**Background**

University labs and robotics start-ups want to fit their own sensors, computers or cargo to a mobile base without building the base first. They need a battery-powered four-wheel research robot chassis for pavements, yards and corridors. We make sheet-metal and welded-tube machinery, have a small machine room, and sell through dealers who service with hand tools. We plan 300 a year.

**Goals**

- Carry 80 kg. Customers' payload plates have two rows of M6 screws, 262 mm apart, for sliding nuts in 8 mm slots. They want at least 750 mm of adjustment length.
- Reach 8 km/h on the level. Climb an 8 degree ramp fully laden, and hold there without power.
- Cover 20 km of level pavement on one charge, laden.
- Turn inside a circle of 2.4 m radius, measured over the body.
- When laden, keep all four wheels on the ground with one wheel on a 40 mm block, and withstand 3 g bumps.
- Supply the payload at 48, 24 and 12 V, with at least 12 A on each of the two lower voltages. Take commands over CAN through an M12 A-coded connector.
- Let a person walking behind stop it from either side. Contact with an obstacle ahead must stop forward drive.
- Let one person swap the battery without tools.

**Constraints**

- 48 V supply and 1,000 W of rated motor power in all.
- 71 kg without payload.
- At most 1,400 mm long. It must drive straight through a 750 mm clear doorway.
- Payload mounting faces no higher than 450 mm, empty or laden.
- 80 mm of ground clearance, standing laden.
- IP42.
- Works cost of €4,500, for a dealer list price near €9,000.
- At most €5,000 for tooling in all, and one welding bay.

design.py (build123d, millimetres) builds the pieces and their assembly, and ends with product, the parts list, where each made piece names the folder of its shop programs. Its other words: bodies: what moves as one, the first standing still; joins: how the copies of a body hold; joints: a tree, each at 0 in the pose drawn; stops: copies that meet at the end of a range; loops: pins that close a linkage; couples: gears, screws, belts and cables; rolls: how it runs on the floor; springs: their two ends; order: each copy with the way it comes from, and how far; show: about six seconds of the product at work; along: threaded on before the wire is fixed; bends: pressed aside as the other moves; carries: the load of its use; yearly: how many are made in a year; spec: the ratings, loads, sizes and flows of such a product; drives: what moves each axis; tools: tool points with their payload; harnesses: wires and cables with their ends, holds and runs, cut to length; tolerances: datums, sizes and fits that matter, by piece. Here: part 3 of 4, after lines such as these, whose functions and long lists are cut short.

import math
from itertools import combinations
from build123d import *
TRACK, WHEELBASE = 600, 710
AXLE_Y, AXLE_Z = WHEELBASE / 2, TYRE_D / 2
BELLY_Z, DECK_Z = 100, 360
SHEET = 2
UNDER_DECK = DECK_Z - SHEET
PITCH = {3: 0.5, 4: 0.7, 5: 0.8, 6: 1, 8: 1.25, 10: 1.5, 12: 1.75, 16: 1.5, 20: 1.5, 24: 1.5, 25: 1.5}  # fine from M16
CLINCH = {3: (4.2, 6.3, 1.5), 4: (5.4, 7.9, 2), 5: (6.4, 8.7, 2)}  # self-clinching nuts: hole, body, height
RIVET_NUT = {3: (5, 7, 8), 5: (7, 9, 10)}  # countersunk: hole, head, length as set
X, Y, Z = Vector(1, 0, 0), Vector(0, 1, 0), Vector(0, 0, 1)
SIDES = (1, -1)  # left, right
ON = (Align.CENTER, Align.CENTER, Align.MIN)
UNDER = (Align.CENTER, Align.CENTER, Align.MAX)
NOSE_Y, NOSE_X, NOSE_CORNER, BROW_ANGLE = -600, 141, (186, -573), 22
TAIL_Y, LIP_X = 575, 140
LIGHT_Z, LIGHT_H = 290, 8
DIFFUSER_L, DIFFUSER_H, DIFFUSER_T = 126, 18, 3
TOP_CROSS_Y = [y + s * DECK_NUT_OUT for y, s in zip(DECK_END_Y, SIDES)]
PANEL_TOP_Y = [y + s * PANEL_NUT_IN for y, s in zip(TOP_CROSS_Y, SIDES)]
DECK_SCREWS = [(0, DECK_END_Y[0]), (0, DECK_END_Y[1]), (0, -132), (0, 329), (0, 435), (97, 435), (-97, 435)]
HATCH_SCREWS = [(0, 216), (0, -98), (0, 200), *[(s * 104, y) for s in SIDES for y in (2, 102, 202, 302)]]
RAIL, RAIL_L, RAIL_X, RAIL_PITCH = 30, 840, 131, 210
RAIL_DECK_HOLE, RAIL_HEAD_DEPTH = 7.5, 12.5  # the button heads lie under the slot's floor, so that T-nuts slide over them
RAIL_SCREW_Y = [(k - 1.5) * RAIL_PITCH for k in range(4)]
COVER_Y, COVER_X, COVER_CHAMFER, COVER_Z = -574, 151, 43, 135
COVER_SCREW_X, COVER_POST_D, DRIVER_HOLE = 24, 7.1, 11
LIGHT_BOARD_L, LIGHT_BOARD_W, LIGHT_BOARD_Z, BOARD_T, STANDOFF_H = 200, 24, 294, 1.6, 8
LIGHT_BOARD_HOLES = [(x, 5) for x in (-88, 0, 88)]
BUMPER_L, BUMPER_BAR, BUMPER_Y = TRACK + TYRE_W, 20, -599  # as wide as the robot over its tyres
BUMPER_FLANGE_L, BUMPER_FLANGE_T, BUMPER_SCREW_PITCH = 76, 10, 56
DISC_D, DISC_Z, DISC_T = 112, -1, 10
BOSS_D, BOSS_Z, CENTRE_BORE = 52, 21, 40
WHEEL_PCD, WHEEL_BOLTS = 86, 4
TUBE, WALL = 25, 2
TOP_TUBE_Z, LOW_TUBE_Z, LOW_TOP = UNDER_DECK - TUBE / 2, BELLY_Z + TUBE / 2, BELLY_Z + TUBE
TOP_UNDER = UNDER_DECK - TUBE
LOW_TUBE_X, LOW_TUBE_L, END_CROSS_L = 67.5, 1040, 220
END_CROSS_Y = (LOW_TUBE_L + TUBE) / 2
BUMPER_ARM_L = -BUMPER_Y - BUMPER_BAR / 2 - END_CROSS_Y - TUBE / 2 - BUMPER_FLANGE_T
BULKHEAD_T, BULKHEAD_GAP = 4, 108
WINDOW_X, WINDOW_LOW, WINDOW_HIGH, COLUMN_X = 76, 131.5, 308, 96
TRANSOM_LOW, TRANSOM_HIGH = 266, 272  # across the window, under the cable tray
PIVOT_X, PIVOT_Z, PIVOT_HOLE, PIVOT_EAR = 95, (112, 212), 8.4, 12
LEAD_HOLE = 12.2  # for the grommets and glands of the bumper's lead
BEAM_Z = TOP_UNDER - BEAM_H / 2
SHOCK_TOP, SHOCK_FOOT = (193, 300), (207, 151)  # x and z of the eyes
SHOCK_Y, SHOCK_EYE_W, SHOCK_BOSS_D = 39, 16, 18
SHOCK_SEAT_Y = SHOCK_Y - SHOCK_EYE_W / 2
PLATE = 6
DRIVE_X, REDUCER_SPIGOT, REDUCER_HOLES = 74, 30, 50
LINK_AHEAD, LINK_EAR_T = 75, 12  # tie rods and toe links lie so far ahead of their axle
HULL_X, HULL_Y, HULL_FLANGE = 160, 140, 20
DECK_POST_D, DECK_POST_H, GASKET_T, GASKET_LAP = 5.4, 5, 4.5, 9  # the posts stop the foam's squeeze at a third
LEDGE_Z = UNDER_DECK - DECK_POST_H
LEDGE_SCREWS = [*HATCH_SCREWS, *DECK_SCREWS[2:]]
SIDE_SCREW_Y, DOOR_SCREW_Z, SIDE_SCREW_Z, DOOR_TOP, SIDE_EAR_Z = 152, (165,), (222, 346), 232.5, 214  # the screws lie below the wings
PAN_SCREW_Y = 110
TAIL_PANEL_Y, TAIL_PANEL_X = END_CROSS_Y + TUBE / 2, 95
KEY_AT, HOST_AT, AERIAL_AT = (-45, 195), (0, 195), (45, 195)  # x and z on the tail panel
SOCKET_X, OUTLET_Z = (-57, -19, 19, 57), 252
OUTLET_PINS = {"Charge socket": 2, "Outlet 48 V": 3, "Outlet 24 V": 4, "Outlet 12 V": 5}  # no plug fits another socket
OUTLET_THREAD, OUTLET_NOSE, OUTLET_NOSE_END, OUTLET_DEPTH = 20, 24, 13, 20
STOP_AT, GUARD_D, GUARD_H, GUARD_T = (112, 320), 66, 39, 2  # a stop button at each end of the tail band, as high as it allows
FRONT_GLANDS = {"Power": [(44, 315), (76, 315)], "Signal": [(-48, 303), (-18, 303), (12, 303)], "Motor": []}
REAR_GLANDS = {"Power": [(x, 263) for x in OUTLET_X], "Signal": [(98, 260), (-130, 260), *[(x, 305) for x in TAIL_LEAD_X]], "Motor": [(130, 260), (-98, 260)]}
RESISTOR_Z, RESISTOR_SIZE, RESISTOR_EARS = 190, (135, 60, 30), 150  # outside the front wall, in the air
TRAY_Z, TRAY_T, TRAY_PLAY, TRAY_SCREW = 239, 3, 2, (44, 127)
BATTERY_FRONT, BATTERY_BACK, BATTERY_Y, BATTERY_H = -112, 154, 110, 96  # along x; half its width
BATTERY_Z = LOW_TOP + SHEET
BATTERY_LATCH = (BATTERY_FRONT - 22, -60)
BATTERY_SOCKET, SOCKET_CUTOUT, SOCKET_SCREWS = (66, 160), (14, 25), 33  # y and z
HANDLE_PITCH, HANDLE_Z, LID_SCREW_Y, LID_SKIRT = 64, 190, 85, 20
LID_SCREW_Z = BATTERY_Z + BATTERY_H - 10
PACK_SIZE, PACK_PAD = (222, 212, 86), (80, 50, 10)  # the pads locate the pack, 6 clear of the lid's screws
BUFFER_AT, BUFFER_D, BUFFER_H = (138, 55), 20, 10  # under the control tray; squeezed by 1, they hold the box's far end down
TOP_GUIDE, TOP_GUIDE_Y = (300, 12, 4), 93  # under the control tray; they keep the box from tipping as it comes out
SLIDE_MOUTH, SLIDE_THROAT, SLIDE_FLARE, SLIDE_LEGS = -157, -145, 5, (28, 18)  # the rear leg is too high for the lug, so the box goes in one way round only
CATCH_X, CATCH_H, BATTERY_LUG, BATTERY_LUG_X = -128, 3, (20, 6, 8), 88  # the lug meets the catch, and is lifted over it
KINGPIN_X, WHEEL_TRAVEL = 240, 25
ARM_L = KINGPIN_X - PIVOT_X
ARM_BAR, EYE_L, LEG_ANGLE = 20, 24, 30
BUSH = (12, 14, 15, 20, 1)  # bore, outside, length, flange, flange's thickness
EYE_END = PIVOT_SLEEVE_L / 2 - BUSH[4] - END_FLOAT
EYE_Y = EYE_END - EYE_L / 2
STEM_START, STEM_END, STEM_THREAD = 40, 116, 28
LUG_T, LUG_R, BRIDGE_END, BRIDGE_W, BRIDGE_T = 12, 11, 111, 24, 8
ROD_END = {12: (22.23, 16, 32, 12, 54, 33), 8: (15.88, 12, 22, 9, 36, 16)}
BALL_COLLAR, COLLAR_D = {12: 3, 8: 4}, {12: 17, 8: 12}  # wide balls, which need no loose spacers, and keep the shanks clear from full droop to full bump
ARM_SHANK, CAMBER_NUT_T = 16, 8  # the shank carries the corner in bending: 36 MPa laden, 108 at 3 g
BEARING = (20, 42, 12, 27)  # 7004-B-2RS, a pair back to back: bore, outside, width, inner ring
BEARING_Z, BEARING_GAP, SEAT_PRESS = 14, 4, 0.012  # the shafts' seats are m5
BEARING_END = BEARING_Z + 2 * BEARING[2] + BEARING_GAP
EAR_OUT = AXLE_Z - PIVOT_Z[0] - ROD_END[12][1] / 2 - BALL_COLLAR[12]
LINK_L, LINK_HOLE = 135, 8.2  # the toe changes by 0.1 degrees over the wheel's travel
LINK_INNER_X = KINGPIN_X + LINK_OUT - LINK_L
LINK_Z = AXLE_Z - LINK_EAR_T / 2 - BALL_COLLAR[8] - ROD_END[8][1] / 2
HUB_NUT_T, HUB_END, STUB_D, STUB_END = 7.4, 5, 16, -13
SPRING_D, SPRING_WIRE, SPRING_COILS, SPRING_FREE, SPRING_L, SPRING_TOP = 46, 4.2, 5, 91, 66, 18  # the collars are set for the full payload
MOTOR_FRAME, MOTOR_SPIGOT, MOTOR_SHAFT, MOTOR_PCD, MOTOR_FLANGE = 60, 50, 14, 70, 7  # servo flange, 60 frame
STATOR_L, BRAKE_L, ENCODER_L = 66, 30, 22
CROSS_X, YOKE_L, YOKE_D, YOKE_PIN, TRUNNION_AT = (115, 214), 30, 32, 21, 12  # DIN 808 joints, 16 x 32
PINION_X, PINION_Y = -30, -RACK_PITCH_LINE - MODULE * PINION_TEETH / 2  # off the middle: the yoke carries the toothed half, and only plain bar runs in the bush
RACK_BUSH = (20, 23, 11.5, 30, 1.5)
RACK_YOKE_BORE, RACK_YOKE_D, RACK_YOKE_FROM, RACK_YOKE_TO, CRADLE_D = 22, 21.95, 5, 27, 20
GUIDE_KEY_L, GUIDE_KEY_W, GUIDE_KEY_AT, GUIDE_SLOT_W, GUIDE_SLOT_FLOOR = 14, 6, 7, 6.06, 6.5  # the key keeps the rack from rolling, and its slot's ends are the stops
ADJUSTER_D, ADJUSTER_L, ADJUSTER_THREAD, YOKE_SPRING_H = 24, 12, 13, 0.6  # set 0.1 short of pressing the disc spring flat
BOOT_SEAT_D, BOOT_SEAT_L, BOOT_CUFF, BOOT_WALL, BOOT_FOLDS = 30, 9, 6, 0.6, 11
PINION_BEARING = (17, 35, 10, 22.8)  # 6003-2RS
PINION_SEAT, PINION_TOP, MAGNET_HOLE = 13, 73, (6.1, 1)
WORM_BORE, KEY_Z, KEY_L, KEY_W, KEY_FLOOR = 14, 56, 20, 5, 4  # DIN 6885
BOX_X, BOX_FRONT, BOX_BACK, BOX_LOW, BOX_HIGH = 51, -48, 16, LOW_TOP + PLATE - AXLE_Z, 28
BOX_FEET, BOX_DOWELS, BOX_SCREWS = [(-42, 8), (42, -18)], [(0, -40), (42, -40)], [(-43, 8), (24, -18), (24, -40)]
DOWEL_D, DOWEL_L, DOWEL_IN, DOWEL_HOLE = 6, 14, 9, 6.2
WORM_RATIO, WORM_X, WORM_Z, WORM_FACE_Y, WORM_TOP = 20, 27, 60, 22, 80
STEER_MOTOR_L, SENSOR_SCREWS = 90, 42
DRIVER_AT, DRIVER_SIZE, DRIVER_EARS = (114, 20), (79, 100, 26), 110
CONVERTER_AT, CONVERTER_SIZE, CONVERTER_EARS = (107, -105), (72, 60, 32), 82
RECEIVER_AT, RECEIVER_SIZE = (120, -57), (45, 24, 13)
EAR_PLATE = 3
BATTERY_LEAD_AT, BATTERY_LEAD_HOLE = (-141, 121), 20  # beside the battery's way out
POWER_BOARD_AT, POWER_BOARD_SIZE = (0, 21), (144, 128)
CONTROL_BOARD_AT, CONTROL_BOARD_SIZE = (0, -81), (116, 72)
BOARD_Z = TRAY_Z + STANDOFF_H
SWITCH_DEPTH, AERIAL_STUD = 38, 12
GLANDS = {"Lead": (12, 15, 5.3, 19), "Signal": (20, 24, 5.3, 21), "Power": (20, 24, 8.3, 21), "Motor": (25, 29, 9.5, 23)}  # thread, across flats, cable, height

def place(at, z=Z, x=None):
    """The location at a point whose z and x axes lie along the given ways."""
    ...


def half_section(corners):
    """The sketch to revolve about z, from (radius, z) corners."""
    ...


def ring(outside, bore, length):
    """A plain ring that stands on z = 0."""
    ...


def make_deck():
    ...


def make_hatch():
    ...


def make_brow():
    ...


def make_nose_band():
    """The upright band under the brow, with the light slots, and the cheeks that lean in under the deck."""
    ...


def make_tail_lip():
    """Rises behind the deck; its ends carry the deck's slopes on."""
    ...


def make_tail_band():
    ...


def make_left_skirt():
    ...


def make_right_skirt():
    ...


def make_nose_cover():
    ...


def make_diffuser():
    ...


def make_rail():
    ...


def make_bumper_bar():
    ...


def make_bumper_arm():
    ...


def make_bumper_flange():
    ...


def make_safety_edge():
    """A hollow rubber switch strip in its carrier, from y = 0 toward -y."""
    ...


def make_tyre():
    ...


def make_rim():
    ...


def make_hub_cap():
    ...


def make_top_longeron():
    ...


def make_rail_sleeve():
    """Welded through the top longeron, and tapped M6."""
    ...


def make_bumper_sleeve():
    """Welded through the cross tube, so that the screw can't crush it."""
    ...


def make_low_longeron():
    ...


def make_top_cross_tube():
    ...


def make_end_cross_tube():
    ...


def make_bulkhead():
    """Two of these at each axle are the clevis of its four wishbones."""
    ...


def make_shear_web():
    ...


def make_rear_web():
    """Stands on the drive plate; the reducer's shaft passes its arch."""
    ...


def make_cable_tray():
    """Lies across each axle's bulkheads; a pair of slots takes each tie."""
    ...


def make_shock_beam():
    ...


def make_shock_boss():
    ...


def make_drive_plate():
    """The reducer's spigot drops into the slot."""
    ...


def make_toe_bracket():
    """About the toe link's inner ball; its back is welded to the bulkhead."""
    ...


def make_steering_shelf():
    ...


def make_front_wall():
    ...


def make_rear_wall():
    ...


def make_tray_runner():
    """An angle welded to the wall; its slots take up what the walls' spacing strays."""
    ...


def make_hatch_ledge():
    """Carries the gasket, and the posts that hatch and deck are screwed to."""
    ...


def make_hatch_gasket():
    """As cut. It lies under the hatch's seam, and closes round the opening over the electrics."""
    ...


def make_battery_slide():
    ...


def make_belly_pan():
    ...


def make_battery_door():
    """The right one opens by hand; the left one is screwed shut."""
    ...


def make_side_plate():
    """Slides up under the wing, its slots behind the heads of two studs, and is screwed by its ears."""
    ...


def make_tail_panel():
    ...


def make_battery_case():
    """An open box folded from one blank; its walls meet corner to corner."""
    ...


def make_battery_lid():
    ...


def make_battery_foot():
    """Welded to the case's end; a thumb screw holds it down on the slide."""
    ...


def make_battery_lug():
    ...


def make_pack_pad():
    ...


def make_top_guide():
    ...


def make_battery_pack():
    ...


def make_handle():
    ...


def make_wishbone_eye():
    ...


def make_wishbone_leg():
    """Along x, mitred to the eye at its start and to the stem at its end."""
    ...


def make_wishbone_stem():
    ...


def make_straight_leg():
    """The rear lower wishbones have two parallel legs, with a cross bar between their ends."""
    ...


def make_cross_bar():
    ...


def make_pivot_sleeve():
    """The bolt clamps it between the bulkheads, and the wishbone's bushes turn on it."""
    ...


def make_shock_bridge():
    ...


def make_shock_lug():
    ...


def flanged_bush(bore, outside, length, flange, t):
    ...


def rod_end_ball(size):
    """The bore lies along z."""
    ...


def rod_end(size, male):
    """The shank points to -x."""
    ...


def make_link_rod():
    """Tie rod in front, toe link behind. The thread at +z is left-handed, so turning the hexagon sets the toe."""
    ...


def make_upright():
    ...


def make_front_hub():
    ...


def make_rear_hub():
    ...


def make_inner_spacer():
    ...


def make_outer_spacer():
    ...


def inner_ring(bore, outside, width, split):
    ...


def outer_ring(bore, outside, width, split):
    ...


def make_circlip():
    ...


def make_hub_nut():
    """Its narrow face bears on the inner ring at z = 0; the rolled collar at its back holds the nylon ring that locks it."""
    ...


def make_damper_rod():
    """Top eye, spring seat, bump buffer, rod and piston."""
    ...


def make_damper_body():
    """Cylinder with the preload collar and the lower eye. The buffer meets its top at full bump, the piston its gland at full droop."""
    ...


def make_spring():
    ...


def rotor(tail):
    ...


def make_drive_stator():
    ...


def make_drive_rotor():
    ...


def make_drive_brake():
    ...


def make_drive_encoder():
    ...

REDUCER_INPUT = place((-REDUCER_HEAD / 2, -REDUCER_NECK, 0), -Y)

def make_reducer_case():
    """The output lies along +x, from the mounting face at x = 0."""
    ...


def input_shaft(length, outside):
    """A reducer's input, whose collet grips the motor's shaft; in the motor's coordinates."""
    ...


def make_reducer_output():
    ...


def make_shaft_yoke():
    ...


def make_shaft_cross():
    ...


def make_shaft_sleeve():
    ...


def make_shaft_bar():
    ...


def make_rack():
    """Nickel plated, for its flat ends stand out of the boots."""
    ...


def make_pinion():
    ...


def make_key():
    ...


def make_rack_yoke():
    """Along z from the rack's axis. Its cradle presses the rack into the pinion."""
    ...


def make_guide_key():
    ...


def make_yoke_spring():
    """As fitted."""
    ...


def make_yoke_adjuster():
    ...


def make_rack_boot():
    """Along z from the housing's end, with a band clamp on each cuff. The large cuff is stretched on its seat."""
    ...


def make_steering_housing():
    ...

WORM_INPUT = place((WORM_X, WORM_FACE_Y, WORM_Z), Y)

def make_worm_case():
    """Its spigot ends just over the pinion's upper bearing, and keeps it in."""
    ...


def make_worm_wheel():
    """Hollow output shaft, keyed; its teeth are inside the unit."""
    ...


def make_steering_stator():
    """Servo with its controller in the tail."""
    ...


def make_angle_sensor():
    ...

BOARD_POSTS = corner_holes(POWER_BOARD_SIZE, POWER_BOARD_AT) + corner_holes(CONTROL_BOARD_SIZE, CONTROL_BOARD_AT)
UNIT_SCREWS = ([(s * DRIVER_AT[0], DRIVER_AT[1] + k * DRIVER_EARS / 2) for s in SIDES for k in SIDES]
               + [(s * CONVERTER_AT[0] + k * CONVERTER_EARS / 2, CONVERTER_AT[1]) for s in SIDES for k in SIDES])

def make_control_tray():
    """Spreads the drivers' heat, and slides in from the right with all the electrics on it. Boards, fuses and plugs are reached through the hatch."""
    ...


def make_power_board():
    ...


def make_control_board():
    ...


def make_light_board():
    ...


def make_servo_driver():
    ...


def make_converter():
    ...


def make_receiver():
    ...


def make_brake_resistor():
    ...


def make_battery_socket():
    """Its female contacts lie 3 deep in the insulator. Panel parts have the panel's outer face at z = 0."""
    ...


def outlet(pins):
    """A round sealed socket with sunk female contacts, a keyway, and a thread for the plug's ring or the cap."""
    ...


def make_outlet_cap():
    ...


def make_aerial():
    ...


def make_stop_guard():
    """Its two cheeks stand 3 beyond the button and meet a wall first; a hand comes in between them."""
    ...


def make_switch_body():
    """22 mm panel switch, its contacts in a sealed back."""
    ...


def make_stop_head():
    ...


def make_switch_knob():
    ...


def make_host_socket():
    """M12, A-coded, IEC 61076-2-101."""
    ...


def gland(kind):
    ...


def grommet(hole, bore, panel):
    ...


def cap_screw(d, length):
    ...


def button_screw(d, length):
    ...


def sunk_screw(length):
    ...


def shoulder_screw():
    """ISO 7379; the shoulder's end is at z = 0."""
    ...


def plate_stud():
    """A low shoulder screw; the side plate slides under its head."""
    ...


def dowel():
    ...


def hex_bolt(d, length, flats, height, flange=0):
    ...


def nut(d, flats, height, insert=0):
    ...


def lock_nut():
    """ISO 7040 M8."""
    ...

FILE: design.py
def clinch_nut(d):
    """Its body stands on the sheet at z = 0."""
    hole, body, height = CLINCH[d]
    with BuildPart() as part:
        Cylinder(body / 2, height, align=ON)
        Cylinder(hole / 2, 0.9, align=UNDER)
        Hole(d / 2)
    return part.part


def rivet_nut(d):
    """As set in a tube's wall, flush at z = 0."""
    hole, head, length = RIVET_NUT[d]
    r, neck = hole / 2, d / 2 + 0.3
    with BuildPart() as part:
        revolve(half_section([(neck, 0), (head / 2, 0), (r, r - head / 2), (r, -WALL), (r + 1, -WALL), (r + 1, -WALL - 1.4), (r, -WALL - 1.4),
                              (r, -length), (d / 2, -length), (d / 2, -4.5), (neck, -4.5)]), Axis.Z)
    return part.part


def standoff():
    with BuildPart() as part:
        with BuildSketch():
            RegularPolygon(5.5 / 2, 6, major_radius=False)
        extrude(amount=STANDOFF_H)
        Cylinder(3 / 2, 6, align=UNDER)
        with Locations((0, 0, STANDOFF_H)):
            Hole(3 / 2, 6)
    return part.part


def rubber_buffer():
    with BuildPart() as part:
        revolve(half_section([(0, 0), (BUFFER_D / 2, 0), (BUFFER_D / 2, -BUFFER_H, 2), (0, -BUFFER_H)]), Axis.Z)
    return part.part


def magnet():
    with BuildPart() as part:
        Cylinder(3, 3, align=ON)
    return part.part


def thumb_screw():
    with BuildPart() as screw:
        revolve(half_section([(0, -10), (2, -10), (2.5, -9.5), (2.5, 0), (10, 0, 0.5), (10, 4, 0.5), (0, 4)]), Axis.Z)
    return screw.part


# ---------------------------------------------------------------- where the copies stand

CORNERS = [(s, y) for y in (-AXLE_Y, AXLE_Y) for s in SIDES]
CORNER_NAMES = ["front left", "front right", "rear left", "rear right"]
FLIP = Rot(180, 0, 0)
ARMS = [place((s * PIVOT_X, y, z), Z, X * s) for s, y in CORNERS for z in PIVOT_Z]

V_ARMS, H_ARMS = (0, 1, 2, 3, 5, 7), (4, 6)  # the rear lower ones have parallel legs
UPRIGHTS = [place((s * KINGPIN_X, y, AXLE_Z), X * s) for s, y in CORNERS]
WHEELS = [at * Pos(0, 0, TRACK / 2 - KINGPIN_X) for at in UPRIGHTS]
EARS = [place((s * KINGPIN_X, y, AXLE_Z + k * EAR_OUT), Z * k) for s, y in CORNERS for k in (-1, 1)]
LINK_BALLS = [place((s * x, y - LINK_AHEAD, LINK_Z), Z, X * s * k) for s, y in CORNERS for x, k in ((LINK_INNER_X, -1), (LINK_INNER_X + LINK_L, 1))]
SHOCK_UP = {s: Vector(s * (SHOCK_TOP[0] - SHOCK_FOOT[0]), 0, SHOCK_TOP[1] - SHOCK_FOOT[1]).normalized() for s in SIDES}
SHOCKS = [place((s * SHOCK_TOP[0], y + k * SHOCK_Y, SHOCK_TOP[1]), SHOCK_UP[s], Y.cross(SHOCK_UP[s])) for s, y in CORNERS for k in SIDES]
REDUCERS = [place((s * DRIVE_X, AXLE_Y, AXLE_Z), Z * s, X * s) for s in SIDES]
MOTORS = [at * REDUCER_INPUT * FLIP for at in REDUCERS]
CROSSES = [(s * x, AXLE_Y, AXLE_Z) for s in SIDES for x in CROSS_X]
YOKES = [place(at, X * k, Z) for at, k in zip(CROSSES, (-1, 1, 1, -1))]
RACK = Pos(0, -AXLE_Y - LINK_AHEAD, AXLE_Z)
WORM_CASE = RACK * Pos(PINION_X, 0, 0)
PINION, RACK_YOKE = WORM_CASE * Pos(0, PINION_Y, 0), WORM_CASE * place((0, 0, 0), Y)
BOOTS = [RACK * place((s * BOX_X, 0, 0), X * s) for s in SIDES]
STEER_MOTOR = WORM_CASE * WORM_INPUT * FLIP
FLANGE_SCREWS = [Rot(0, 0, 45 + 90 * k) * Pos(MOTOR_PCD / 2, 0, -MOTOR_FLANGE) * FLIP for k in range(4)]
BULKHEAD_Y = [y + k * (BULKHEAD_GAP + BULKHEAD_T) / 2 for y in (-AXLE_Y, AXLE_Y) for k in (-1, 1)]
DRIVERS = [Pos(s * DRIVER_AT[0], DRIVER_AT[1], TRAY_Z) for s in SIDES]
CONVERTERS = [Pos(s * CONVERTER_AT[0], CONVERTER_AT[1], TRAY_Z) for s in SIDES]
POSTS = [*[Pos(x, y, TRAY_Z) for x, y in BOARD_POSTS], *[place((x, COVER_Y, LIGHT_BOARD_Z + z), -Y) for x, z in LIGHT_BOARD_HOLES]]
MAIN_SWITCH, HOST, AERIAL = (place((x, TAIL_PANEL_Y, z), Y) for x, z in (KEY_AT, HOST_AT, AERIAL_AT))
GUARDS = [place((s * STOP_AT[0], TAIL_Y - 0.5, STOP_AT[1]), Y) for s in SIDES]
STOP_BUTTONS = [at * Pos(0, 0, GUARD_T) for at in GUARDS]
OUTLETS = {name: place((x, TAIL_PANEL_Y, OUTLET_Z), Y) for name, x in zip(OUTLET_PINS, SOCKET_X)}
PACK_SOCKET = place((BATTERY_FRONT, *BATTERY_SOCKET), -X)
RECEIVER, RESISTOR = Pos(*RECEIVER_AT, TRAY_Z), place((0, -HULL_Y - SHEET, RESISTOR_Z), -Y)
GLAND_AT = {kind: [place((x, end * (HULL_Y + SHEET), z), Y * end) for end, wall in ((-1, FRONT_GLANDS), (1, REAR_GLANDS)) for x, z in wall[kind]] for kind in REAR_GLANDS}
GLAND_AT["Lead"] = [place((0, y + BULKHEAD_T / 2, LOW_TUBE_Z), Y) for y in BULKHEAD_Y[1::-1]]
PACK = Pos(BATTERY_BACK - SHEET - PACK_PAD[2] - PACK_SIZE[0] / 2, 0, BATTERY_Z + SHEET)
PACK_PADS = [PACK * place((s * (PACK_SIZE[0] / 2 + k * PACK_PAD[2]), 0, 4 + PACK_PAD[1] / 2), X * s) for s, k in ((1, 0), (-1, 0), (-1, 1), (-1, 2))]
BUMPER_Z, NOSE_TUBE_FACE = BELLY_Z + BUMPER_BAR / 2 + 1, -END_CROSS_Y - TUBE / 2
BUMPER_SCREWS = [place((s * LOW_TUBE_X + k * BUMPER_SCREW_PITCH / 2, NOSE_TUBE_FACE + TUBE, LOW_TUBE_Z), Y) for s in SIDES for k in SIDES]
LEAD_GROMMETS = [place((0, NOSE_TUBE_FACE + TUBE, LOW_TUBE_Z), Y), place((0, NOSE_TUBE_FACE, LOW_TUBE_Z), -Y), place((0, BUMPER_Y + BUMPER_BAR / 2, BUMPER_Z), Y)]

# Threads in tube and sheet, each on the face that its screw enters
TUBE_THREADS = [*[place((s * COVER_SCREW_X, y, TOP_UNDER), -Z) for y in PANEL_TOP_Y for s in SIDES],
                *[place((s * LOW_TUBE_X, k * PAN_SCREW_Y, BELLY_Z), -Z) for s in SIDES for k in SIDES]]
TRAY_THREADS = [place((s * TRAY_SCREW[0], k * TRAY_SCREW[1], TRAY_Z - TRAY_T), -Z) for k in SIDES for s in SIDES]
FOOT_THREADS = [place((s * COVER_SCREW_X, -k * END_CROSS_Y, LOW_TOP), -Z) for k in SIDES for s in SIDES]
RESISTOR_THREADS = [RESISTOR * Pos(s * RESISTOR_EARS / 2, 0, 0) for s in SIDES]
SIDE_THREADS, DOOR_THREADS = ([place((s * HULL_X, k * SIDE_SCREW_Y, z), X * s) for s in SIDES for k in SIDES for z in heights] for heights in (SIDE_SCREW_Z, DOOR_SCREW_Z))
DECK_THREADS = [Pos(x, y, UNDER_DECK) for x, y in DECK_SCREWS[:2]]
LATCH_THREAD = Pos(*BATTERY_LATCH, BATTERY_Z)
LID_THREADS = [place((x, s * LID_SCREW_Y, LID_SCREW_Z), X * k) for x, k in ((BATTERY_FRONT, -1), (BATTERY_BACK, 1)) for s in SIDES]
UNIT_THREADS = [Pos(x, y, TRAY_Z) for x, y in UNIT_SCREWS]
SOCKET_THREADS = [PACK_SOCKET * Pos(0, s * SOCKET_SCREWS / 2, 0) for s in SIDES]


def before(places, t=SHEET):
    return [at * Pos(0, 0, t) for at in places]


def behind(places, t=SHEET):
    return [at * Pos(0, 0, -t) * FLIP for at in places]


def copies(piece, places):
    return [at * piece for at in places]


if __name__ == "__main__":
    assembly = Compound(children=[
        *copies(make_low_longeron(), [Pos(s * LOW_TUBE_X, 0, LOW_TUBE_Z) for s in SIDES]),  # Low longeron
        *copies(make_top_longeron(), [Pos(s * RAIL_X, 0, TOP_TUBE_Z) for s in SIDES]),  # Top longeron
        *copies(make_end_cross_tube(), [Pos(0, -s * END_CROSS_Y, LOW_TUBE_Z) for s in SIDES]),  # End cross tube
        *copies(make_top_cross_tube(), [place((0, y, TOP_TUBE_Z), Z, -X * s) for y, s in zip(TOP_CROSS_Y, SIDES)]),  # Top cross tube
        *copies(make_rail_sleeve(), [Pos(s * RAIL_X, y, TOP_UNDER) for s in SIDES for y in RAIL_SCREW_Y]),  # Rail sleeve
        *copies(make_bumper_sleeve(), [at * FLIP for at in BUMPER_SCREWS]),  # Bumper sleeve
        *copies(make_bulkhead(), [Pos(0, y, 0) for y in BULKHEAD_Y]),  # Bulkhead
        *copies(make_shear_web(), [place((s * WINDOW_X, -AXLE_Y, 0), Z, X * s) for s in SIDES]),  # Shear web
        *copies(make_rear_web(), [place((s * WINDOW_X, AXLE_Y, 0), Z, X * s) for s in SIDES]),  # Rear web
        *copies(make_cable_tray(), [Pos(0, -s * AXLE_Y, TRANSOM_HIGH) for s in SIDES]),  # Cable tray
        *copies(make_shock_beam(), [Pos(0, -s * AXLE_Y, BEAM_Z) for s in SIDES]),  # Shock beam
        *copies(make_shock_boss(), [place((s * SHOCK_TOP[0], y, SHOCK_TOP[1]), Y) for s, y in CORNERS]),  # Shock boss
        *copies(make_drive_plate(), [place((s * DRIVE_X, AXLE_Y, AXLE_Z), Z, X * s) for s in SIDES]),  # Drive plate
        *copies(make_toe_bracket(), [place((s * LINK_INNER_X, AXLE_Y - LINK_AHEAD, AXLE_Z), Z * s, X * s) for s in SIDES]),  # Toe bracket
        Pos(0, -AXLE_Y - LINK_AHEAD, LOW_TOP) * make_steering_shelf(),  # Steering shelf-1
        make_front_wall(),  # Front wall-1
        make_rear_wall(),  # Rear wall-1
        *copies(make_tray_runner(), [Rot(0, 0, 180), Pos()]),  # Tray runner
        Pos(0, 0, LEDGE_Z) * make_hatch_ledge(),  # Hatch ledge-1
        make_battery_slide(),  # Battery slide-1
        Pos(0, 0, BELLY_Z) * make_belly_pan(),  # Belly pan-1
        *copies(make_side_plate(), [place((s * HULL_X, 0, 0), Z, X * s) for s in SIDES]),  # Side plate
        *copies(make_battery_door(), [place((s * HULL_X, 0, 0), Z, X * s) for s in SIDES]),  # Battery door
        make_tail_panel(),  # Tail panel-1
        make_nose_cover(),  # Nose cover-1
        *copies(ring(COVER_POST_D, 5, COVER_Z + SHEET - LOW_TOP), behind(FOOT_THREADS[:2], 0)),  # Cover spacer
        *copies(button_screw(5, 12), before(FOOT_THREADS, WALL)),  # Cover screw
        *copies(button_screw(5, 12), before(TUBE_THREADS)),  # Panel screw
        *copies(button_screw(5, 8), before(TRAY_THREADS + SIDE_THREADS[::2] + DOOR_THREADS[:2])),  # Hull screw
        *copies(plate_stud(), SIDE_THREADS[1::2]),  # Plate stud
        *copies(thumb_screw(), before([*DOOR_THREADS[2:], LATCH_THREAD])),  # Thumb screw
        *copies(rivet_nut(5), TUBE_THREADS),  # Rivet nut
        *copies(rivet_nut(3), DECK_THREADS),  # Deck rivet nut
        *copies(ring(DECK_POST_D, 3, DECK_POST_H), [Pos(x, y, LEDGE_Z) for x, y in LEDGE_SCREWS]),  # Deck post
        Pos(0, 0, LEDGE_Z + SHEET) * make_hatch_gasket(),  # Hatch gasket-1
        *copies(clinch_nut(5), behind([*SIDE_THREADS, *DOOR_THREADS, LATCH_THREAD]) + behind(TRAY_THREADS, TRAY_T) + behind(FOOT_THREADS[2:])),  # Clinch nut M5
        *copies(clinch_nut(4), behind(LID_THREADS) + behind(UNIT_THREADS, TRAY_T) + behind(RESISTOR_THREADS)),  # Clinch nut M4
        *copies(clinch_nut(3), behind(POSTS[:8], TRAY_T) + behind(POSTS[8:] + SOCKET_THREADS)),  # Clinch nut M3

        make_deck(),  # Deck-1
        make_brow(),  # Brow-1
        make_nose_band(),  # Nose band-1
        make_tail_lip(),  # Tail lip-1
        make_tail_band(),  # Tail band-1
        make_left_skirt(),  # Left skirt-1
        make_right_skirt(),  # Right skirt-1
        make_hatch(),  # Hatch-1
        *copies(make_diffuser(), [place((s * (DIFFUSER_L / 2 + 0.2), NOSE_Y + 0.5 + SHEET, LIGHT_Z), Y) for s in SIDES]),  # Diffuser
        *copies(sunk_screw(10), before(DECK_THREADS, SHEET - 0.04)),  # Deck end screw
        *copies(sunk_screw(6), [Pos(x, y, DECK_Z - 0.04) for x, y in DECK_SCREWS[2:3] + HATCH_SCREWS[:1]]),  # Black deck screw
        *copies(sunk_screw(6), [Pos(x, y, DECK_Z - 0.04) for x, y in DECK_SCREWS[3:] + HATCH_SCREWS[1:]]),  # Deck screw
        *copies(make_rail(), [Pos(s * RAIL_X, 0, DECK_Z + RAIL / 2) for s in SIDES]),  # Rail
        *copies(button_screw(6, 30), [Pos(s * RAIL_X, y, DECK_Z + RAIL - RAIL_HEAD_DEPTH) for s in SIDES for y in RAIL_SCREW_Y]),  # Rail screw

        Pos(0, BUMPER_Y, BUMPER_Z) * make_bumper_bar(),  # Bumper bar-1
        *copies(make_bumper_arm(), [Pos(s * LOW_TUBE_X, BUMPER_Y + (BUMPER_BAR + BUMPER_ARM_L) / 2, BUMPER_Z) for s in SIDES]),  # Bumper arm
        *copies(make_bumper_flange(), [place((s * LOW_TUBE_X, NOSE_TUBE_FACE, LOW_TUBE_Z), -Y) for s in SIDES]),  # Bumper flange
        Pos(0, BUMPER_Y - BUMPER_BAR / 2, BUMPER_Z) * make_safety_edge(),  # Safety edge-1
        *copies(cap_screw(6, 35), BUMPER_SCREWS),  # Bumper screw

        *copies(make_wishbone_stem(), [ARMS[a] for a in V_ARMS]),  # Wishbone stem
        *copies(make_wishbone_leg(), [ARMS[a] * side * Pos(ARM_BAR / 2, EYE_Y, 0) * Rot(0, 0, -LEG_ANGLE) for a in V_ARMS for side in (Pos(), FLIP)]),  # Wishbone leg
        *copies(make_cross_bar(), [ARMS[a] for a in H_ARMS]),  # Cross bar
        *copies(make_straight_leg(), [ARMS[a] * Pos(0, k * EYE_Y, 0) for a in H_ARMS for k in SIDES]),  # Straight leg
        *copies(make_wishbone_eye(), [at * Pos(0, k * EYE_Y, 0) for at in ARMS for k in SIDES]),  # Wishbone eye
        *copies(flanged_bush(*BUSH), [at * place((0, k * EYE_END, 0), Y * k) for at in ARMS for k in SIDES]),  # Pivot bush
        *copies(make_shock_bridge(), ARMS[::2]),  # Shock bridge
        *copies(make_shock_lug(), [at * Pos(0, k * (SHOCK_SEAT_Y - LUG_T / 2), 0) for at in ARMS[::2] for k in SIDES]),  # Shock lug
        *copies(make_pivot_sleeve(), [at * Rot(90, 0, 0) for at in ARMS]),  # Pivot sleeve
        *copies(hex_bolt(8, 130, 13, 5.3), [place((s * PIVOT_X, y - math.copysign(BULKHEAD_GAP / 2 + BULKHEAD_T, y), z), (0, -y, 0)) for s, y in CORNERS for z in PIVOT_Z]),  # Pivot bolt
        *copies(lock_nut(), [place((s * PIVOT_X, y + math.copysign(BULKHEAD_GAP / 2 + BULKHEAD_T, y), z), (0, y, 0)) for s, y in CORNERS for z in PIVOT_Z]),  # Pivot nut
        *copies(rod_end(12, True), [at * Pos(ARM_L, 0, 0) for at in ARMS]),  # Arm rod end
        *copies(rod_end_ball(12), [at * Pos(ARM_L, 0, 0) for at in ARMS]),  # Arm ball
        *copies(nut(ARM_SHANK, 24, CAMBER_NUT_T), [at * place((STEM_END, 0, 0), X) for at in ARMS]),  # Camber nut
        *copies(hex_bolt(12, 40, 16, 11.5, 26.6), [at * Pos(0, 0, 2 * BALL_COLLAR[12] + ROD_END[12][1]) for at in EARS]),  # Kingpin screw

        *copies(make_damper_rod(), SHOCKS),  # Damper rod
        *copies(make_damper_body(), SHOCKS),  # Damper body
        *copies(make_spring(), [at * Pos(0, 0, -SPRING_TOP - SPRING_L) for at in SHOCKS]),  # Spring
        *copies(shoulder_screw(), [place((s * x, y + k * SHOCK_SEAT_Y, z), Y * k) for s, y in CORNERS for x, z in (SHOCK_TOP, SHOCK_FOOT) for k in SIDES]),  # Shock screw

        *copies(make_link_rod(), [at * place((LINK_L / -2, 0, 0), X) for at in LINK_BALLS[::2]]),  # Link rod
        *copies(rod_end(8, False), LINK_BALLS[::2]),  # Inner rod end
        *copies(rod_end_ball(8), LINK_BALLS[::2]),  # Inner ball
        *copies(nut(8, 13, 4), [at * place((-ROD_END[8][4], 0, 0), -X) for at in LINK_BALLS[::2]]),  # Inner toe nut
        *copies(rod_end(8, False), LINK_BALLS[1::2]),  # Link rod end
        *copies(rod_end_ball(8), LINK_BALLS[1::2]),  # Link ball
        *copies(nut(8, 13, 4), [at * place((-ROD_END[8][4], 0, 0), -X) for at in LINK_BALLS[1::2]]),  # Toe nut
        *copies(cap_screw(8, 45), [at * Pos(0, 0, AXLE_Z + LINK_EAR_T / 2 - LINK_Z) for at in LINK_BALLS]),  # Link screw
        *copies(lock_nut(), [at * Pos(0, 0, -ROD_END[8][1] / 2 - BALL_COLLAR[8]) * FLIP for at in LINK_BALLS]),  # Link nut

        *copies(make_upright(), UPRIGHTS),  # Upright
        *copies(outer_ring(*BEARING), [at * Pos(0, 0, z) for at in UPRIGHTS for z in (BEARING_Z, BEARING_END - BEARING[2])]),  # Wheel bearing outer
        *copies(inner_ring(*BEARING), [at * Pos(0, 0, z) for at in UPRIGHTS for z in (BEARING_Z, BEARING_END - BEARING[2])]),  # Wheel bearing inner
        *copies(make_outer_spacer(), [at * Pos(0, 0, BEARING_Z + BEARING[2]) for at in UPRIGHTS]),  # Outer spacer
        *copies(make_inner_spacer(), [at * Pos(0, 0, BEARING_Z + BEARING[2]) for at in UPRIGHTS]),  # Inner spacer
        *copies(make_circlip(), [at * Pos(0, 0, BEARING_END) for at in UPRIGHTS]),  # Circlip
        *copies(make_front_hub(), UPRIGHTS[:2]),  # Front hub
        *copies(make_rear_hub(), UPRIGHTS[2:]),  # Rear hub
        *copies(make_hub_nut(), [at * Pos(0, 0, BEARING_Z) * FLIP for at in UPRIGHTS]),  # Hub nut
        *copies(make_rim(), WHEELS),  # Rim
        *copies(make_tyre(), WHEELS),  # Tyre
        *copies(make_hub_cap(), [at * Pos(0, 0, BOSS_Z) for at in WHEELS]),  # Hub cap
        *copies(hex_bolt(10, 20, 15, 9.2, 22.3), [at * Rot(0, 0, 360 * k / WHEEL_BOLTS) * Pos(WHEEL_PCD / 2, 0, DISC_Z + DISC_T) for at in WHEELS for k in range(WHEEL_BOLTS)]),  # Wheel bolt

        *copies(make_reducer_case(), REDUCERS),  # Reducer case
        *copies(make_reducer_output(), REDUCERS),  # Reducer output
        *copies(input_shaft(61.7, 26), MOTORS),  # Reducer input
        *copies(make_drive_stator(), MOTORS),  # Drive stator
        *copies(make_drive_rotor(), MOTORS),  # Drive rotor
        *copies(make_drive_brake(), MOTORS),  # Drive brake
        *copies(make_drive_encoder(), MOTORS),  # Drive encoder
        *copies(cap_screw(5, 16), [at * screw for at in (*MOTORS, STEER_MOTOR) for screw in FLANGE_SCREWS]),  # Motor screw
        *copies(cap_screw(6, 16), [*[at * place((PLATE, j * REDUCER_HOLES / 2, k * REDUCER_HOLES / 2), X) for at in REDUCERS for j in SIDES for k in SIDES],
                                   *[RACK * Pos(x, y, BOX_HIGH + PLATE) for x, y in BOX_SCREWS]]),  # Reducer screw
        *copies(make_shaft_yoke(), YOKES),  # Shaft yoke
        *copies(make_shaft_cross(), YOKES),  # Shaft cross
        *copies(make_shaft_sleeve(), [place(at, X * s) for at, s in zip(CROSSES[::2], SIDES)]),  # Shaft sleeve
        *copies(make_shaft_bar(), [place(at, -X * s) for at, s in zip(CROSSES[1::2], SIDES)]),  # Shaft bar
        *copies(ring(6, 3.6, 30), [at * place((0, 0, YOKE_PIN), way) * Pos(0, 0, -15) for at, way in zip(YOKES, (X, Y, X, Y))]),  # Spring pin

        RACK * make_steering_housing(),  # Steering housing-1
        RACK * make_rack(),  # Rack-1
        PINION * make_pinion(),  # Pinion-1
        PINION * Pos(0, 0, KEY_Z) * make_key(),  # Pinion key-1
        PINION * Pos(0, 0, PINION_TOP - MAGNET_HOLE[1]) * magnet(),  # Sensor magnet-1
        *copies(outer_ring(*PINION_BEARING), [PINION * side * Pos(0, 0, PINION_SEAT) for side in (FLIP, Pos())]),  # Pinion bearing outer
        *copies(inner_ring(*PINION_BEARING), [PINION * side * Pos(0, 0, PINION_SEAT) for side in (FLIP, Pos())]),  # Pinion bearing inner
        BOOTS[0] * Pos(0, 0, BOOT_SEAT_L) * flanged_bush(*RACK_BUSH),  # Rack bush-1
        RACK_YOKE * make_rack_yoke(),  # Rack yoke-1
        RACK_YOKE * Pos(0, 0, GUIDE_KEY_AT) * make_guide_key(),  # Guide key-1
        RACK_YOKE * Pos(0, 0, RACK_YOKE_TO) * make_yoke_spring(),  # Yoke spring-1
        RACK_YOKE * Pos(0, 0, RACK_YOKE_TO + YOKE_SPRING_H) * make_yoke_adjuster(),  # Yoke adjuster-1
        *copies(make_rack_boot(), BOOTS),  # Rack boot
        *copies(dowel(), [RACK * Pos(x, y, BOX_LOW + DOWEL_IN - DOWEL_L) for x, y in BOX_DOWELS]),  # Housing dowel
        *copies(cap_screw(8, 20), [RACK * Pos(x, y, BOX_LOW - PLATE) * FLIP for x, y in BOX_FEET]),  # Housing screw
        WORM_CASE * make_worm_case(),  # Worm case-1
        PINION * Pos(0, 0, WORM_Z) * make_worm_wheel(),  # Worm wheel-1
        STEER_MOTOR * input_shaft(67, 18),  # Worm-1
        STEER_MOTOR * make_steering_stator(),  # Steering stator-1
        STEER_MOTOR * rotor(STATOR_L - 2),  # Steering rotor-1
        PINION * Pos(0, 0, WORM_TOP) * make_angle_sensor(),  # Angle sensor-1

        make_battery_case(),  # Battery case-1
        make_battery_lid(),  # Battery lid-1
        make_battery_foot(),  # Battery foot-1
        Pos(BATTERY_LUG_X, -BATTERY_Y - BATTERY_LUG[1] / 2, LOW_TOP + SLIDE_LEGS[1] + 0.5) * make_battery_lug(),  # Battery lug-1
        PACK * make_battery_pack(),  # Battery pack-1
        *copies(make_pack_pad(), PACK_PADS),  # Pack pad
        place((BATTERY_FRONT, 0, HANDLE_Z), -X) * make_handle(),  # Battery handle-1
        *copies(button_screw(4, 8), [*[place((BATTERY_FRONT + SHEET, s * HANDLE_PITCH / 2, HANDLE_Z), X) for s in SIDES],
                                     *before(LID_THREADS), *before(UNIT_THREADS + RESISTOR_THREADS, EAR_PLATE)]),  # Case screw

        make_control_tray(),  # Control tray-1
        *copies(rubber_buffer(), [Pos(BUFFER_AT[0], s * BUFFER_AT[1], TRAY_Z - TRAY_T) for s in SIDES]),  # Battery buffer
        *copies(make_top_guide(), [Pos(0, s * TOP_GUIDE_Y, TRAY_Z - TRAY_T) for s in SIDES]),  # Top guide
        Pos(*POWER_BOARD_AT, BOARD_Z) * make_power_board(),  # Power board-1
        Pos(*CONTROL_BOARD_AT, BOARD_Z) * make_control_board(),  # Control board-1
        place((0, COVER_Y - STANDOFF_H, LIGHT_BOARD_Z), -Y) * make_light_board(),  # Light board-1
        *copies(standoff(), POSTS),  # Standoff
        *copies(cap_screw(3, 6), [at * Pos(0, 0, STANDOFF_H + BOARD_T) for at in POSTS]),  # Board screw
        *copies(make_servo_driver(), DRIVERS),  # Servo driver
        CONVERTERS[1] * make_converter(),  # Converter 24 V-1
        CONVERTERS[0] * make_converter(),  # Converter 12 V-1
        RECEIVER * make_receiver(),  # Radio receiver-1
        AERIAL * make_aerial(),  # Aerial-1
        RESISTOR * make_brake_resistor(),  # Brake resistor-1
        PACK_SOCKET * make_battery_socket(),  # Power socket-1
        OUTLETS["Charge socket"] * outlet(OUTLET_PINS["Charge socket"]),  # Charge socket-1

        OUTLETS["Outlet 48 V"] * outlet(OUTLET_PINS["Outlet 48 V"]),  # Outlet 48 V-1
        OUTLETS["Outlet 24 V"] * outlet(OUTLET_PINS["Outlet 24 V"]),  # Outlet 24 V-1
        OUTLETS["Outlet 12 V"] * outlet(OUTLET_PINS["Outlet 12 V"]),  # Outlet 12 V-1
        *copies(make_outlet_cap(), OUTLETS.values()),  # Outlet cap
        *copies(nut(OUTLET_THREAD, 24, 5), behind(OUTLETS.values())),  # Outlet nut
        *copies(cap_screw(3, 8), [*before(SOCKET_THREADS, EAR_PLATE),
                                  *[PINION * Pos(0, s * SENSOR_SCREWS / 2, WORM_TOP + EAR_PLATE) for s in SIDES]]),  # Socket screw
        *copies(make_stop_guard(), GUARDS),  # Stop guard
        *copies(make_switch_body(), STOP_BUTTONS),  # Stop button body
        *copies(make_stop_head(), STOP_BUTTONS),  # Stop button head
        MAIN_SWITCH * make_switch_body(),  # Main switch body-1
        MAIN_SWITCH * make_switch_knob(),  # Main switch knob-1
        *copies(nut(22, 27, 6), behind([*GUARDS, MAIN_SWITCH])),  # Switch nut
        HOST * make_host_socket(),  # Host socket-1
        *copies(gland("Power"), GLAND_AT["Power"]),  # Power gland
        *copies(gland("Signal"), GLAND_AT["Signal"]),  # Signal gland
        *copies(gland("Motor"), GLAND_AT["Motor"]),  # Motor gland
        *copies(gland("Lead"), GLAND_AT["Lead"]),  # Lead gland
        *copies(nut(*GLANDS["Power"][:2], 5), behind(GLAND_AT["Power"] + GLAND_AT["Signal"])),  # Gland nut
        *copies(nut(*GLANDS["Motor"][:2], 5), behind(GLAND_AT["Motor"])),  # Motor gland nut
        *copies(nut(16, 22, 5), behind([HOST])),  # Large panel nut
        *copies(nut(12, 17, 5), behind(GLAND_AT["Lead"], BULKHEAD_T) + behind([AERIAL])),  # Small panel nut
        Pos(*BATTERY_LEAD_AT, TRAY_Z) * grommet(BATTERY_LEAD_HOLE, 16, TRAY_T),  # Tray grommet-1
        *copies(grommet(LEAD_HOLE, 8, WALL), LEAD_GROMMETS),  # Lead grommet
    ])


# ---------------------------------------------------------------- the product

def named(piece, *numbers):
    return [f"{piece}-{n}" for n in numbers]


def run(piece, first, last):
    return named(piece, *range(first, last + 1))


def share(index, *pieces):
    """The copies that belong to the corner, arm or side of that index; a piece is a name, or (name, copies each)."""
    pairs = [(p, 1) if isinstance(p, str) else p for p in pieces]
    return [copy for piece, each in pairs for copy in run(piece, index * each + 1, index * each + each)]


def arm_members(a):
    """That wishbone's stem or cross bar, and its two legs."""
    return share(H_ARMS.index(a), "Cross bar", ("Straight leg", 2)) if a in H_ARMS else share(V_ARMS.index(a), "Wishbone stem", ("Wishbone leg", 2))


def spot(at, x=0, y=0, z=0):
    return list((at * Pos(x, y, z)).position)


def thread(male, d, start, end, pitch=None, **words):
    return {"male": male, "d": d, "pitch": pitch or PITCH[d], "from": list(start), "to": list(end), **words}


def bought(name, material, finish, grams, *threads, **words):
    return {"bought": name, "material": material, "finish": finish, "grams": grams, **({"threads": list(threads)} if threads else {}), **words}


def flange_threads(seat):
    return [thread(False, 5, *[spot(seat * Rot(0, 0, 45 + 90 * k), MOTOR_PCD / 2, 0, z) for z in (0, -10)]) for k in range(4)]


BLACK, WHITE = "black paint", "#d6dae3 paint"
MADE = [
    ("mild steel S235", BLACK, ["Low longeron", "Top longeron", "End cross tube", "Top cross tube", "Bulkhead", "Shear web", "Shock beam", "Shock boss", "Drive plate",
                                "Rail sleeve", "Bumper sleeve", "Cable tray", "Toe bracket", "Steering shelf", "Front wall", "Rear wall", "Hatch ledge", "Battery slide", "Tail panel",
                                "Bumper bar", "Bumper arm", "Bumper flange", "Wishbone stem", "Wishbone leg", "Cross bar", "Straight leg",
                                "Wishbone eye", "Shock bridge", "Shock lug", "Link rod", "Rear web", "Tray runner"]),
    ("aluminium 5052-H32", WHITE, ["Deck", "Brow", "Nose band", "Tail lip", "Tail band", "Left skirt", "Right skirt", "Hatch", "Nose cover"]),
    ("aluminium 5052-H32", BLACK, ["Belly pan", "Side plate", "Battery door", "Battery case", "Battery lid", "Battery foot", "Battery lug"]),
    ("aluminium 5052-H32", "aluminium", ["Control tray"]),
    ("aluminium 6063-T6", "aluminium", ["Rail"]),
    ("aluminium 6061-T6", "aluminium", ["Hub cap"]),
    ("aluminium 6061-T6", "black anodised aluminium", ["Upright", "Steering housing"]),
    ("steel C45", "zinc steel", ["Front hub"]),
    ("alloy steel 42CrMo4", "zinc steel", ["Rear hub"]),
    ("alloy steel 42CrMo4", "nickel", ["Rack", "Pivot sleeve"]),
    ("alloy steel 42CrMo4", "blackened steel", ["Pinion"]),
    ("stainless steel 303", "stainless steel", ["Inner spacer", "Outer spacer"]),
    ("phosphor bronze", "bronze", ["Rack yoke"]),
    ("spring steel", BLACK, ["Spring"]),
    ("acrylic", "#2ee6e6 plastic", ["Diffuser"]),
    ("foam", "black rubber", ["Hatch gasket", "Pack pad"]),  # soft EPDM
    ("FR4", "green", ["Power board", "Control board", "Light board"]),
]
DRIVE_MOTOR = "brushless servo motor 48 V 400 W 10 A 3000 rpm (3500 at most), 60 frame, with 2 N m spring brake and 2500 line encoder, IP65, with potted leads"
REDUCER = "right-angle planetary reducer 20:1, two stages, 60 frame, sealed"
HALF_SHAFT = "telescopic universal shaft DIN 808-W 16 x 32"  # sealed needle joints, greased for life
STEER_SERVO = "brushless servo motor 48 V 200 W, 60 frame, with built-in CAN controller and 12 V logic input, IP65, M12 and M8 sockets"
WORM_GEAR = "worm gearbox reducer 20:1, hollow shaft 14"
DAMPER = "oil damper for a coil-over, 170 between eyes when extended, 40 stroke, with bump buffer"
ARM_END = "heavy-duty spherical rod end, 42CrMo4, bore 12, wide ball 22, male M16 x 1.5, 45 kN radial, 7 kN axial"
LINK_END, INNER_END = (f"spherical rod end, bore 8, wide ball 20, female M8 {hand}-hand, 10 kN" for hand in ("right", "left"))
WHEEL = "scooter wheel 324 x 81, 110 kg: cast 6.5 inch drop-centre rim, 4 bolts on 86, with valve and tubeless tyre 80/100-6.5 fitted"
STOP_BUTTON = "compact emergency stop button, 22 mm hole, latching, 1 NC 3 A, IP67 front and back, M12 socket"
SELECTOR = "compact selector switch, 22 mm hole, 2 positions, maintained, 1 NO, 60 V 1 A, IP67, with potted lead"
WHEEL_BEARING = "sealed angular contact ball bearing 7004-B-2RS, 20 x 42 x 12, universal design for pairing"
SWITCH_THREAD = thread(True, 22, (0, 0, -SHEET), (0, 0, -13), 1.5)
PIECES = {name: {"folder": name.lower().replace(" ", "_"), "material": material, "finish": finish} for material, finish, names in MADE for name in names} | {
    "Panel screw": {"bought": "ISO7380 M5x12", "finish": "blackened steel"},
    "Hull screw": {"bought": "ISO7380 M5x8", "finish": "blackened steel"},
    "Cover screw": {"bought": "ISO7380 M5x12", "finish": "blackened steel"},
    "Case screw": {"bought": "ISO7380 M4x8"},
    "Deck screw": {"bought": "ISO10642 M3x6", "finish": "stainless steel"},
    "Black deck screw": {"bought": "ISO10642 M3x6", "finish": "blackened steel"},
    "Deck end screw": {"bought": "ISO10642 M3x10", "finish": "blackened steel"},
    "Rail screw": {"bought": "ISO7380 M6x30"},
    "Bumper screw": {"bought": "ISO4762 M6x35", "finish": "blackened steel"},
    "Housing dowel": {"bought": "ISO2338 6x14"},
    "Link screw": {"bought": "ISO4762 M8x45"},
    "Motor screw": {"bought": "ISO4762 M5x16"},
    "Reducer screw": {"bought": "ISO4762 M6x16"},
    "Housing screw": {"bought": "ISO4762 M8x20"},
    "Board screw": {"bought": "ISO4762 M3x6"},
    "Socket screw": {"bought": "ISO4762 M3x8"},
    **{f"Clinch nut M{d}": {"bought": f"CLINCH M{d}"} for d in CLINCH},
    "Link nut": {"bought": "ISO7040 M8"},
    "Pivot nut": {"bought": "ISO7040 M8", "finish": "blackened steel"},
    "Camber nut": {"bought": "ISO4035 M16x1.5"},
    "Toe nut": {"bought": "ISO4035 M8", "finish": "blackened steel"},
    "Wheel bearing outer": bought(WHEEL_BEARING, "bearing steel", "steel", 46),
    "Wheel bearing inner": bought(WHEEL_BEARING, "bearing steel", "steel", 22),
    "Pinion bearing outer": {"bought": "BEARING 6003"},
    "Pinion bearing inner": {"bought": "BEARING 6003"},
    "Sensor magnet": {"bought": "MAGNET 6x3"},  # magnetised across its diameter
    "Battery buffer": {"bought": "FOOT 20x10"},
    "Pivot bolt": bought("hexagon bolt ISO 4014 M8 x 130, class 8.8, black zinc", "steel", "blackened steel", 56, thread(True, 8, (0, 0, -102), (0, 0, -130))),
    "Wheel bolt": bought("hex flange bolt M10 x 20, class 8.8, black zinc, DIN 6921", "steel", "blackened steel", 27.6, thread(True, 10, (0, 0, -3), (0, 0, -20))),
    "Kingpin screw": bought("hex flange bolt M12 x 40, class 10.9, DIN 6921", "steel", "zinc steel", 58, thread(True, 12, (0, 0, -10), (0, 0, -40))),  # its flange is wider than the ball, and keeps the eye captive
    "Plate stud": bought("low shoulder screw 8 x 2.3, M5 x 6, head 13", "steel", "blackened steel", 4.5, thread(True, 5, (0, 0, 0), (0, 0, -6))),
    "Inner toe nut": bought("thin hexagon nut M8, left-hand, ISO 4035", "steel", "blackened steel", 3, thread(False, 8, (0, 0, 0), (0, 0, 4), left=True)),
    "Yoke adjuster": bought("flat-ended socket screw plug M24 x 1.5 x 12, with a sealing and locking patch", "steel", "zinc steel", 33, thread(True, ADJUSTER_D, (0, 0, ADJUSTER_L), (0, 0, 0))),
    "Yoke spring": bought("disc spring DIN 2093 C 20, 20 x 10.2 x 0.5, free height 1.15", "spring steel", "blackened steel", 0.9),
    "Guide key": bought("parallel key ISO 773 6 x 6 x 14, round ends", "steel C45", "bright steel", 3.6),
    "Rack boot": bought("bellows boot, cuffs 30 and 20, 30 to 110 long, with two band clamps", "rubber CR", "black rubber", 12, flexible=True),
    "Top guide": bought("self-adhesive wear strip 12 x 4 x 300, nylon", "PA6", "black plastic", 16),
    "Shock screw": bought("shoulder screw 10 x 16, M8, ISO 7379, 12.9", "alloy steel 12.9", "blackened steel", 24, thread(True, 8, (0, 0, 0), (0, 0, -13))),
    "Thumb screw": bought("knurled thumb screw M5 x 10, low, head 20 x 4, with a locking patch", "stainless steel 303", "blackened steel", 11, thread(True, 5, (0, 0, 0), (0, 0, -10))),
    "Rivet nut": bought("blind rivet nut M5, countersunk head, sheet 1.5-3, steel", "zinc steel", "zinc steel", 1.8, thread(False, 5, (0, 0, -4.5), (0, 0, -10)), set=True),
    "Deck rivet nut": bought("blind rivet nut M3, countersunk head, sheet 1.5-3, steel", "zinc steel", "zinc steel", 0.8, thread(False, 3, (0, 0, -4.5), (0, 0, -8)), set=True),
    "Deck post": bought(f"self-clinching standoff M3 x {DECK_POST_H}, through thread, barrel 5.4, steel", "zinc steel", "zinc steel", 0.8, thread(False, 3, (0, 0, DECK_POST_H), (0, 0, 0))),
    "Hub nut": bought("self-locking slotted ring nut GUK M20 x 1, 32 x 7.4, with nylon insert", "steel", "zinc steel", 19, thread(False, 20, (0, 0, 0), (0, 0, HUB_NUT_T), 1)),
    "Circlip": bought("bore circlip DIN 472 42 x 1.75, groove 44.5 x 1.85", "spring steel", "blackened steel", 5.4, flexible=True),
    "Spring pin": bought("coiled spring pin ISO 8748 6 x 30", "spring steel", "blackened steel", 4),
    "Pinion key": bought("parallel key ISO 773 5 x 5 x 20, round ends", "steel C45", "bright steel", 3.7),
    "Cover spacer": bought("self-clinching standoff M5 x 12, through thread, barrel 7.1, steel", "zinc steel", "blackened steel", 2, thread(False, 5, (0, 0, 0), (0, 0, 12))),
    "Standoff": bought("brass board standoff M3 x 8 with a 6 mm stud", "brass", "brass", 1.8,
                       thread(True, 3, (0, 0, 0), (0, 0, -6)), thread(False, 3, (0, 0, STANDOFF_H), (0, 0, STANDOFF_H - 6))),
    "Pivot bush": bought("flanged plain bush 12 x 14 x 15, flange 20, plastic", "filled pa6 with solid lubricant", "dark grey plastic", 1),
    "Rack bush": bought("flanged plain bush 20 x 23 x 11.5, flange 30, plastic", "filled pa6 with solid lubricant", "dark grey plastic", 2.3),
    "Arm rod end": bought(ARM_END, "alloy steel 42CrMo4", "zinc steel", 93, thread(True, ARM_SHANK, (-54, 0, 0), (-21, 0, 0))),
    "Arm ball": bought(ARM_END, "bearing steel", "chrome", 31),
    "Link rod end": bought(LINK_END, "zinc steel", "zinc steel", 33, thread(False, 8, (-36, 0, 0), (-20, 0, 0))),
    "Link ball": bought(LINK_END, "bearing steel", "chrome", 13),
    "Inner rod end": bought(INNER_END, "zinc steel", "zinc steel", 33, thread(False, 8, (-36, 0, 0), (-20, 0, 0), left=True)),
    "Inner ball": bought(INNER_END, "bearing steel", "chrome", 13),
    "Damper rod": bought(DAMPER, "steel", "#6e7072 paint", 90),
    "Damper body": bought(DAMPER, "aluminium", "#55575a paint", 100),
    "Tyre": bought(WHEEL, "rubber NR", "black rubber", 1450),
    "Rim": bought(WHEEL, "aluminium A356", "#5c5f63 paint", 660),
    "Safety edge": bought("pressure-sensitive safety edge 20 x 39 x 681 in carrier, 8k2 end resistor, with lead", "rubber EPDM", "black rubber", 374),
    "Drive stator": bought(DRIVE_MOTOR, "aluminium", BLACK, 800),
    "Drive rotor": bought(DRIVE_MOTOR, "steel", "steel", 300),
    "Drive brake": bought(DRIVE_MOTOR, "steel", BLACK, 420),
    "Drive encoder": bought(DRIVE_MOTOR, "PA6-GF30", "black plastic", 80),
    "Reducer case": bought(REDUCER, "aluminium", BLACK, 1250, *flange_threads(REDUCER_INPUT),
                           *[thread(False, 6, *[(x, j * REDUCER_HOLES / 2, k * REDUCER_HOLES / 2) for x in (0, -13)]) for j in SIDES for k in SIDES]),
    "Reducer output": bought(REDUCER, "steel", "steel", 200),
    "Reducer input": bought(REDUCER, "steel", "steel", 250),
    "Shaft yoke": bought(HALF_SHAFT, "steel", "blackened steel", 85),
    "Shaft cross": bought(HALF_SHAFT, "steel", "steel", 20),
    "Shaft sleeve": bought(HALF_SHAFT, "steel", "blackened steel", 170),
    "Shaft bar": bought(HALF_SHAFT, "steel", "blackened steel", 150),
    "Steering stator": bought(STEER_SERVO, "aluminium", BLACK, 650),
    "Steering rotor": bought(STEER_SERVO, "steel", "steel", 250),
    "Worm case": bought(WORM_GEAR, "aluminium", BLACK, 480, *flange_threads(WORM_INPUT),
                        *[thread(False, 3, *[(0, PINION_Y + s * SENSOR_SCREWS / 2, WORM_TOP - z) for z in (0, 7)]) for s in SIDES]),
    "Worm wheel": bought(WORM_GEAR, "phosphor bronze", "bronze", 150),
    "Worm": bought(WORM_GEAR, "steel", "steel", 95),
    "Angle sensor": bought("absolute magnetic angle sensor 12 bit, 5 V, flange 42", "PA6-GF30", "black plastic", 20),
    "Battery pack": bought("LiFePO4 battery pack 48 V 18 Ah 864 Wh with management and protection board for 60 A, 120 A for 10 s, thermistor and 80 A fuse", "PVC", "blue plastic", 6500),
    "Battery handle": bought("bow handle 64, tapped M4", "PA6-GF30", "black plastic", 14,
                             *[thread(False, 4, (s * HANDLE_PITCH / 2, 0, 0), (s * HANDLE_PITCH / 2, 0, 10)) for s in SIDES]),
    "Servo driver": bought("servo driver 48 V 15 A, 35 A peak, CAN, with brake output, 12 V logic input, quick-stop and forward-limit inputs", "aluminium", "dark grey paint", 280),
    "Converter 24 V": bought("DC converter 48 V to 24 V 15 A, current limited, potted", "aluminium", "aluminium", 260),
    "Converter 12 V": bought("DC converter 48 V to 12 V 15 A, current limited, potted", "aluminium", "aluminium", 260),
    "Radio receiver": bought("radio receiver 2.4 GHz, S.BUS, 5 V, with SMA socket", "ABS", "black plastic", 14),
    "Aerial": bought("dome aerial 2.4 GHz, IP67, M12 stud, with 0.9 m of coax and SMA plug", "ASA", "black plastic", 35, thread(True, 12, (0, 0, 0), (0, 0, -AERIAL_STUD), 1.5)),
    "Brake resistor": bought("aluminium-housed braking resistor 3.9 ohm 200 W, 800 W for 20 s, IP65, with thermal switch (opens at 150 C, 60 V DC 2 A) and potted lead", "aluminium", "black anodised aluminium", 420),
    "Power socket": bought("XT120 panel socket, female, 60 A, 120 A peak, with solder cups", "PA6", "yellow plastic", 12),
    **{name: bought(f"round panel socket, female, {pins} pins, keyed, 250 V 30 A, IP68, with potted lead", "PA6", "black plastic", 16,
                    thread(True, OUTLET_THREAD, (0, 0, 0), (0, 0, -11)), thread(True, OUTLET_NOSE, (0, 0, EAR_PLATE), (0, 0, OUTLET_NOSE_END))) for name, pins in OUTLET_PINS.items()},
    "Outlet cap": bought("screw cap M24 x 1.5 for a panel socket", "PA6", "black plastic", 4, thread(False, OUTLET_NOSE, (0, 0, 5), (0, 0, OUTLET_NOSE_END))),
    "Outlet nut": bought("lock nut M20 x 1.5, nylon", "PA6", "black plastic", 1.3, thread(False, OUTLET_THREAD, (0, 0, 0), (0, 0, 5))),
    "Stop guard": bought("guard collar with two cheeks for a 22 mm emergency stop button", "PA6-GF30", "yellow plastic", 22),
    "Stop button body": bought(STOP_BUTTON, "PA6", "yellow plastic", 35, SWITCH_THREAD),
    "Stop button head": bought(STOP_BUTTON, "PA6", "red plastic", 14),
    "Main switch body": bought(SELECTOR, "PA6", "black plastic", 33, SWITCH_THREAD),
    "Main switch knob": bought(SELECTOR, "PA6", "black plastic", 5),
    "Switch nut": bought("panel nut M22 x 1.5", "PA6", "grey plastic", 3, thread(False, 22, (0, 0, 0), (0, 0, 6), 1.5)),
    "Host socket": bought("M12 panel socket, A-coded, 5 pins, with potted lead", "brass", "nickel", 20, thread(True, 16, (0, 0, 0), (0, 0, -10), 1.5)),
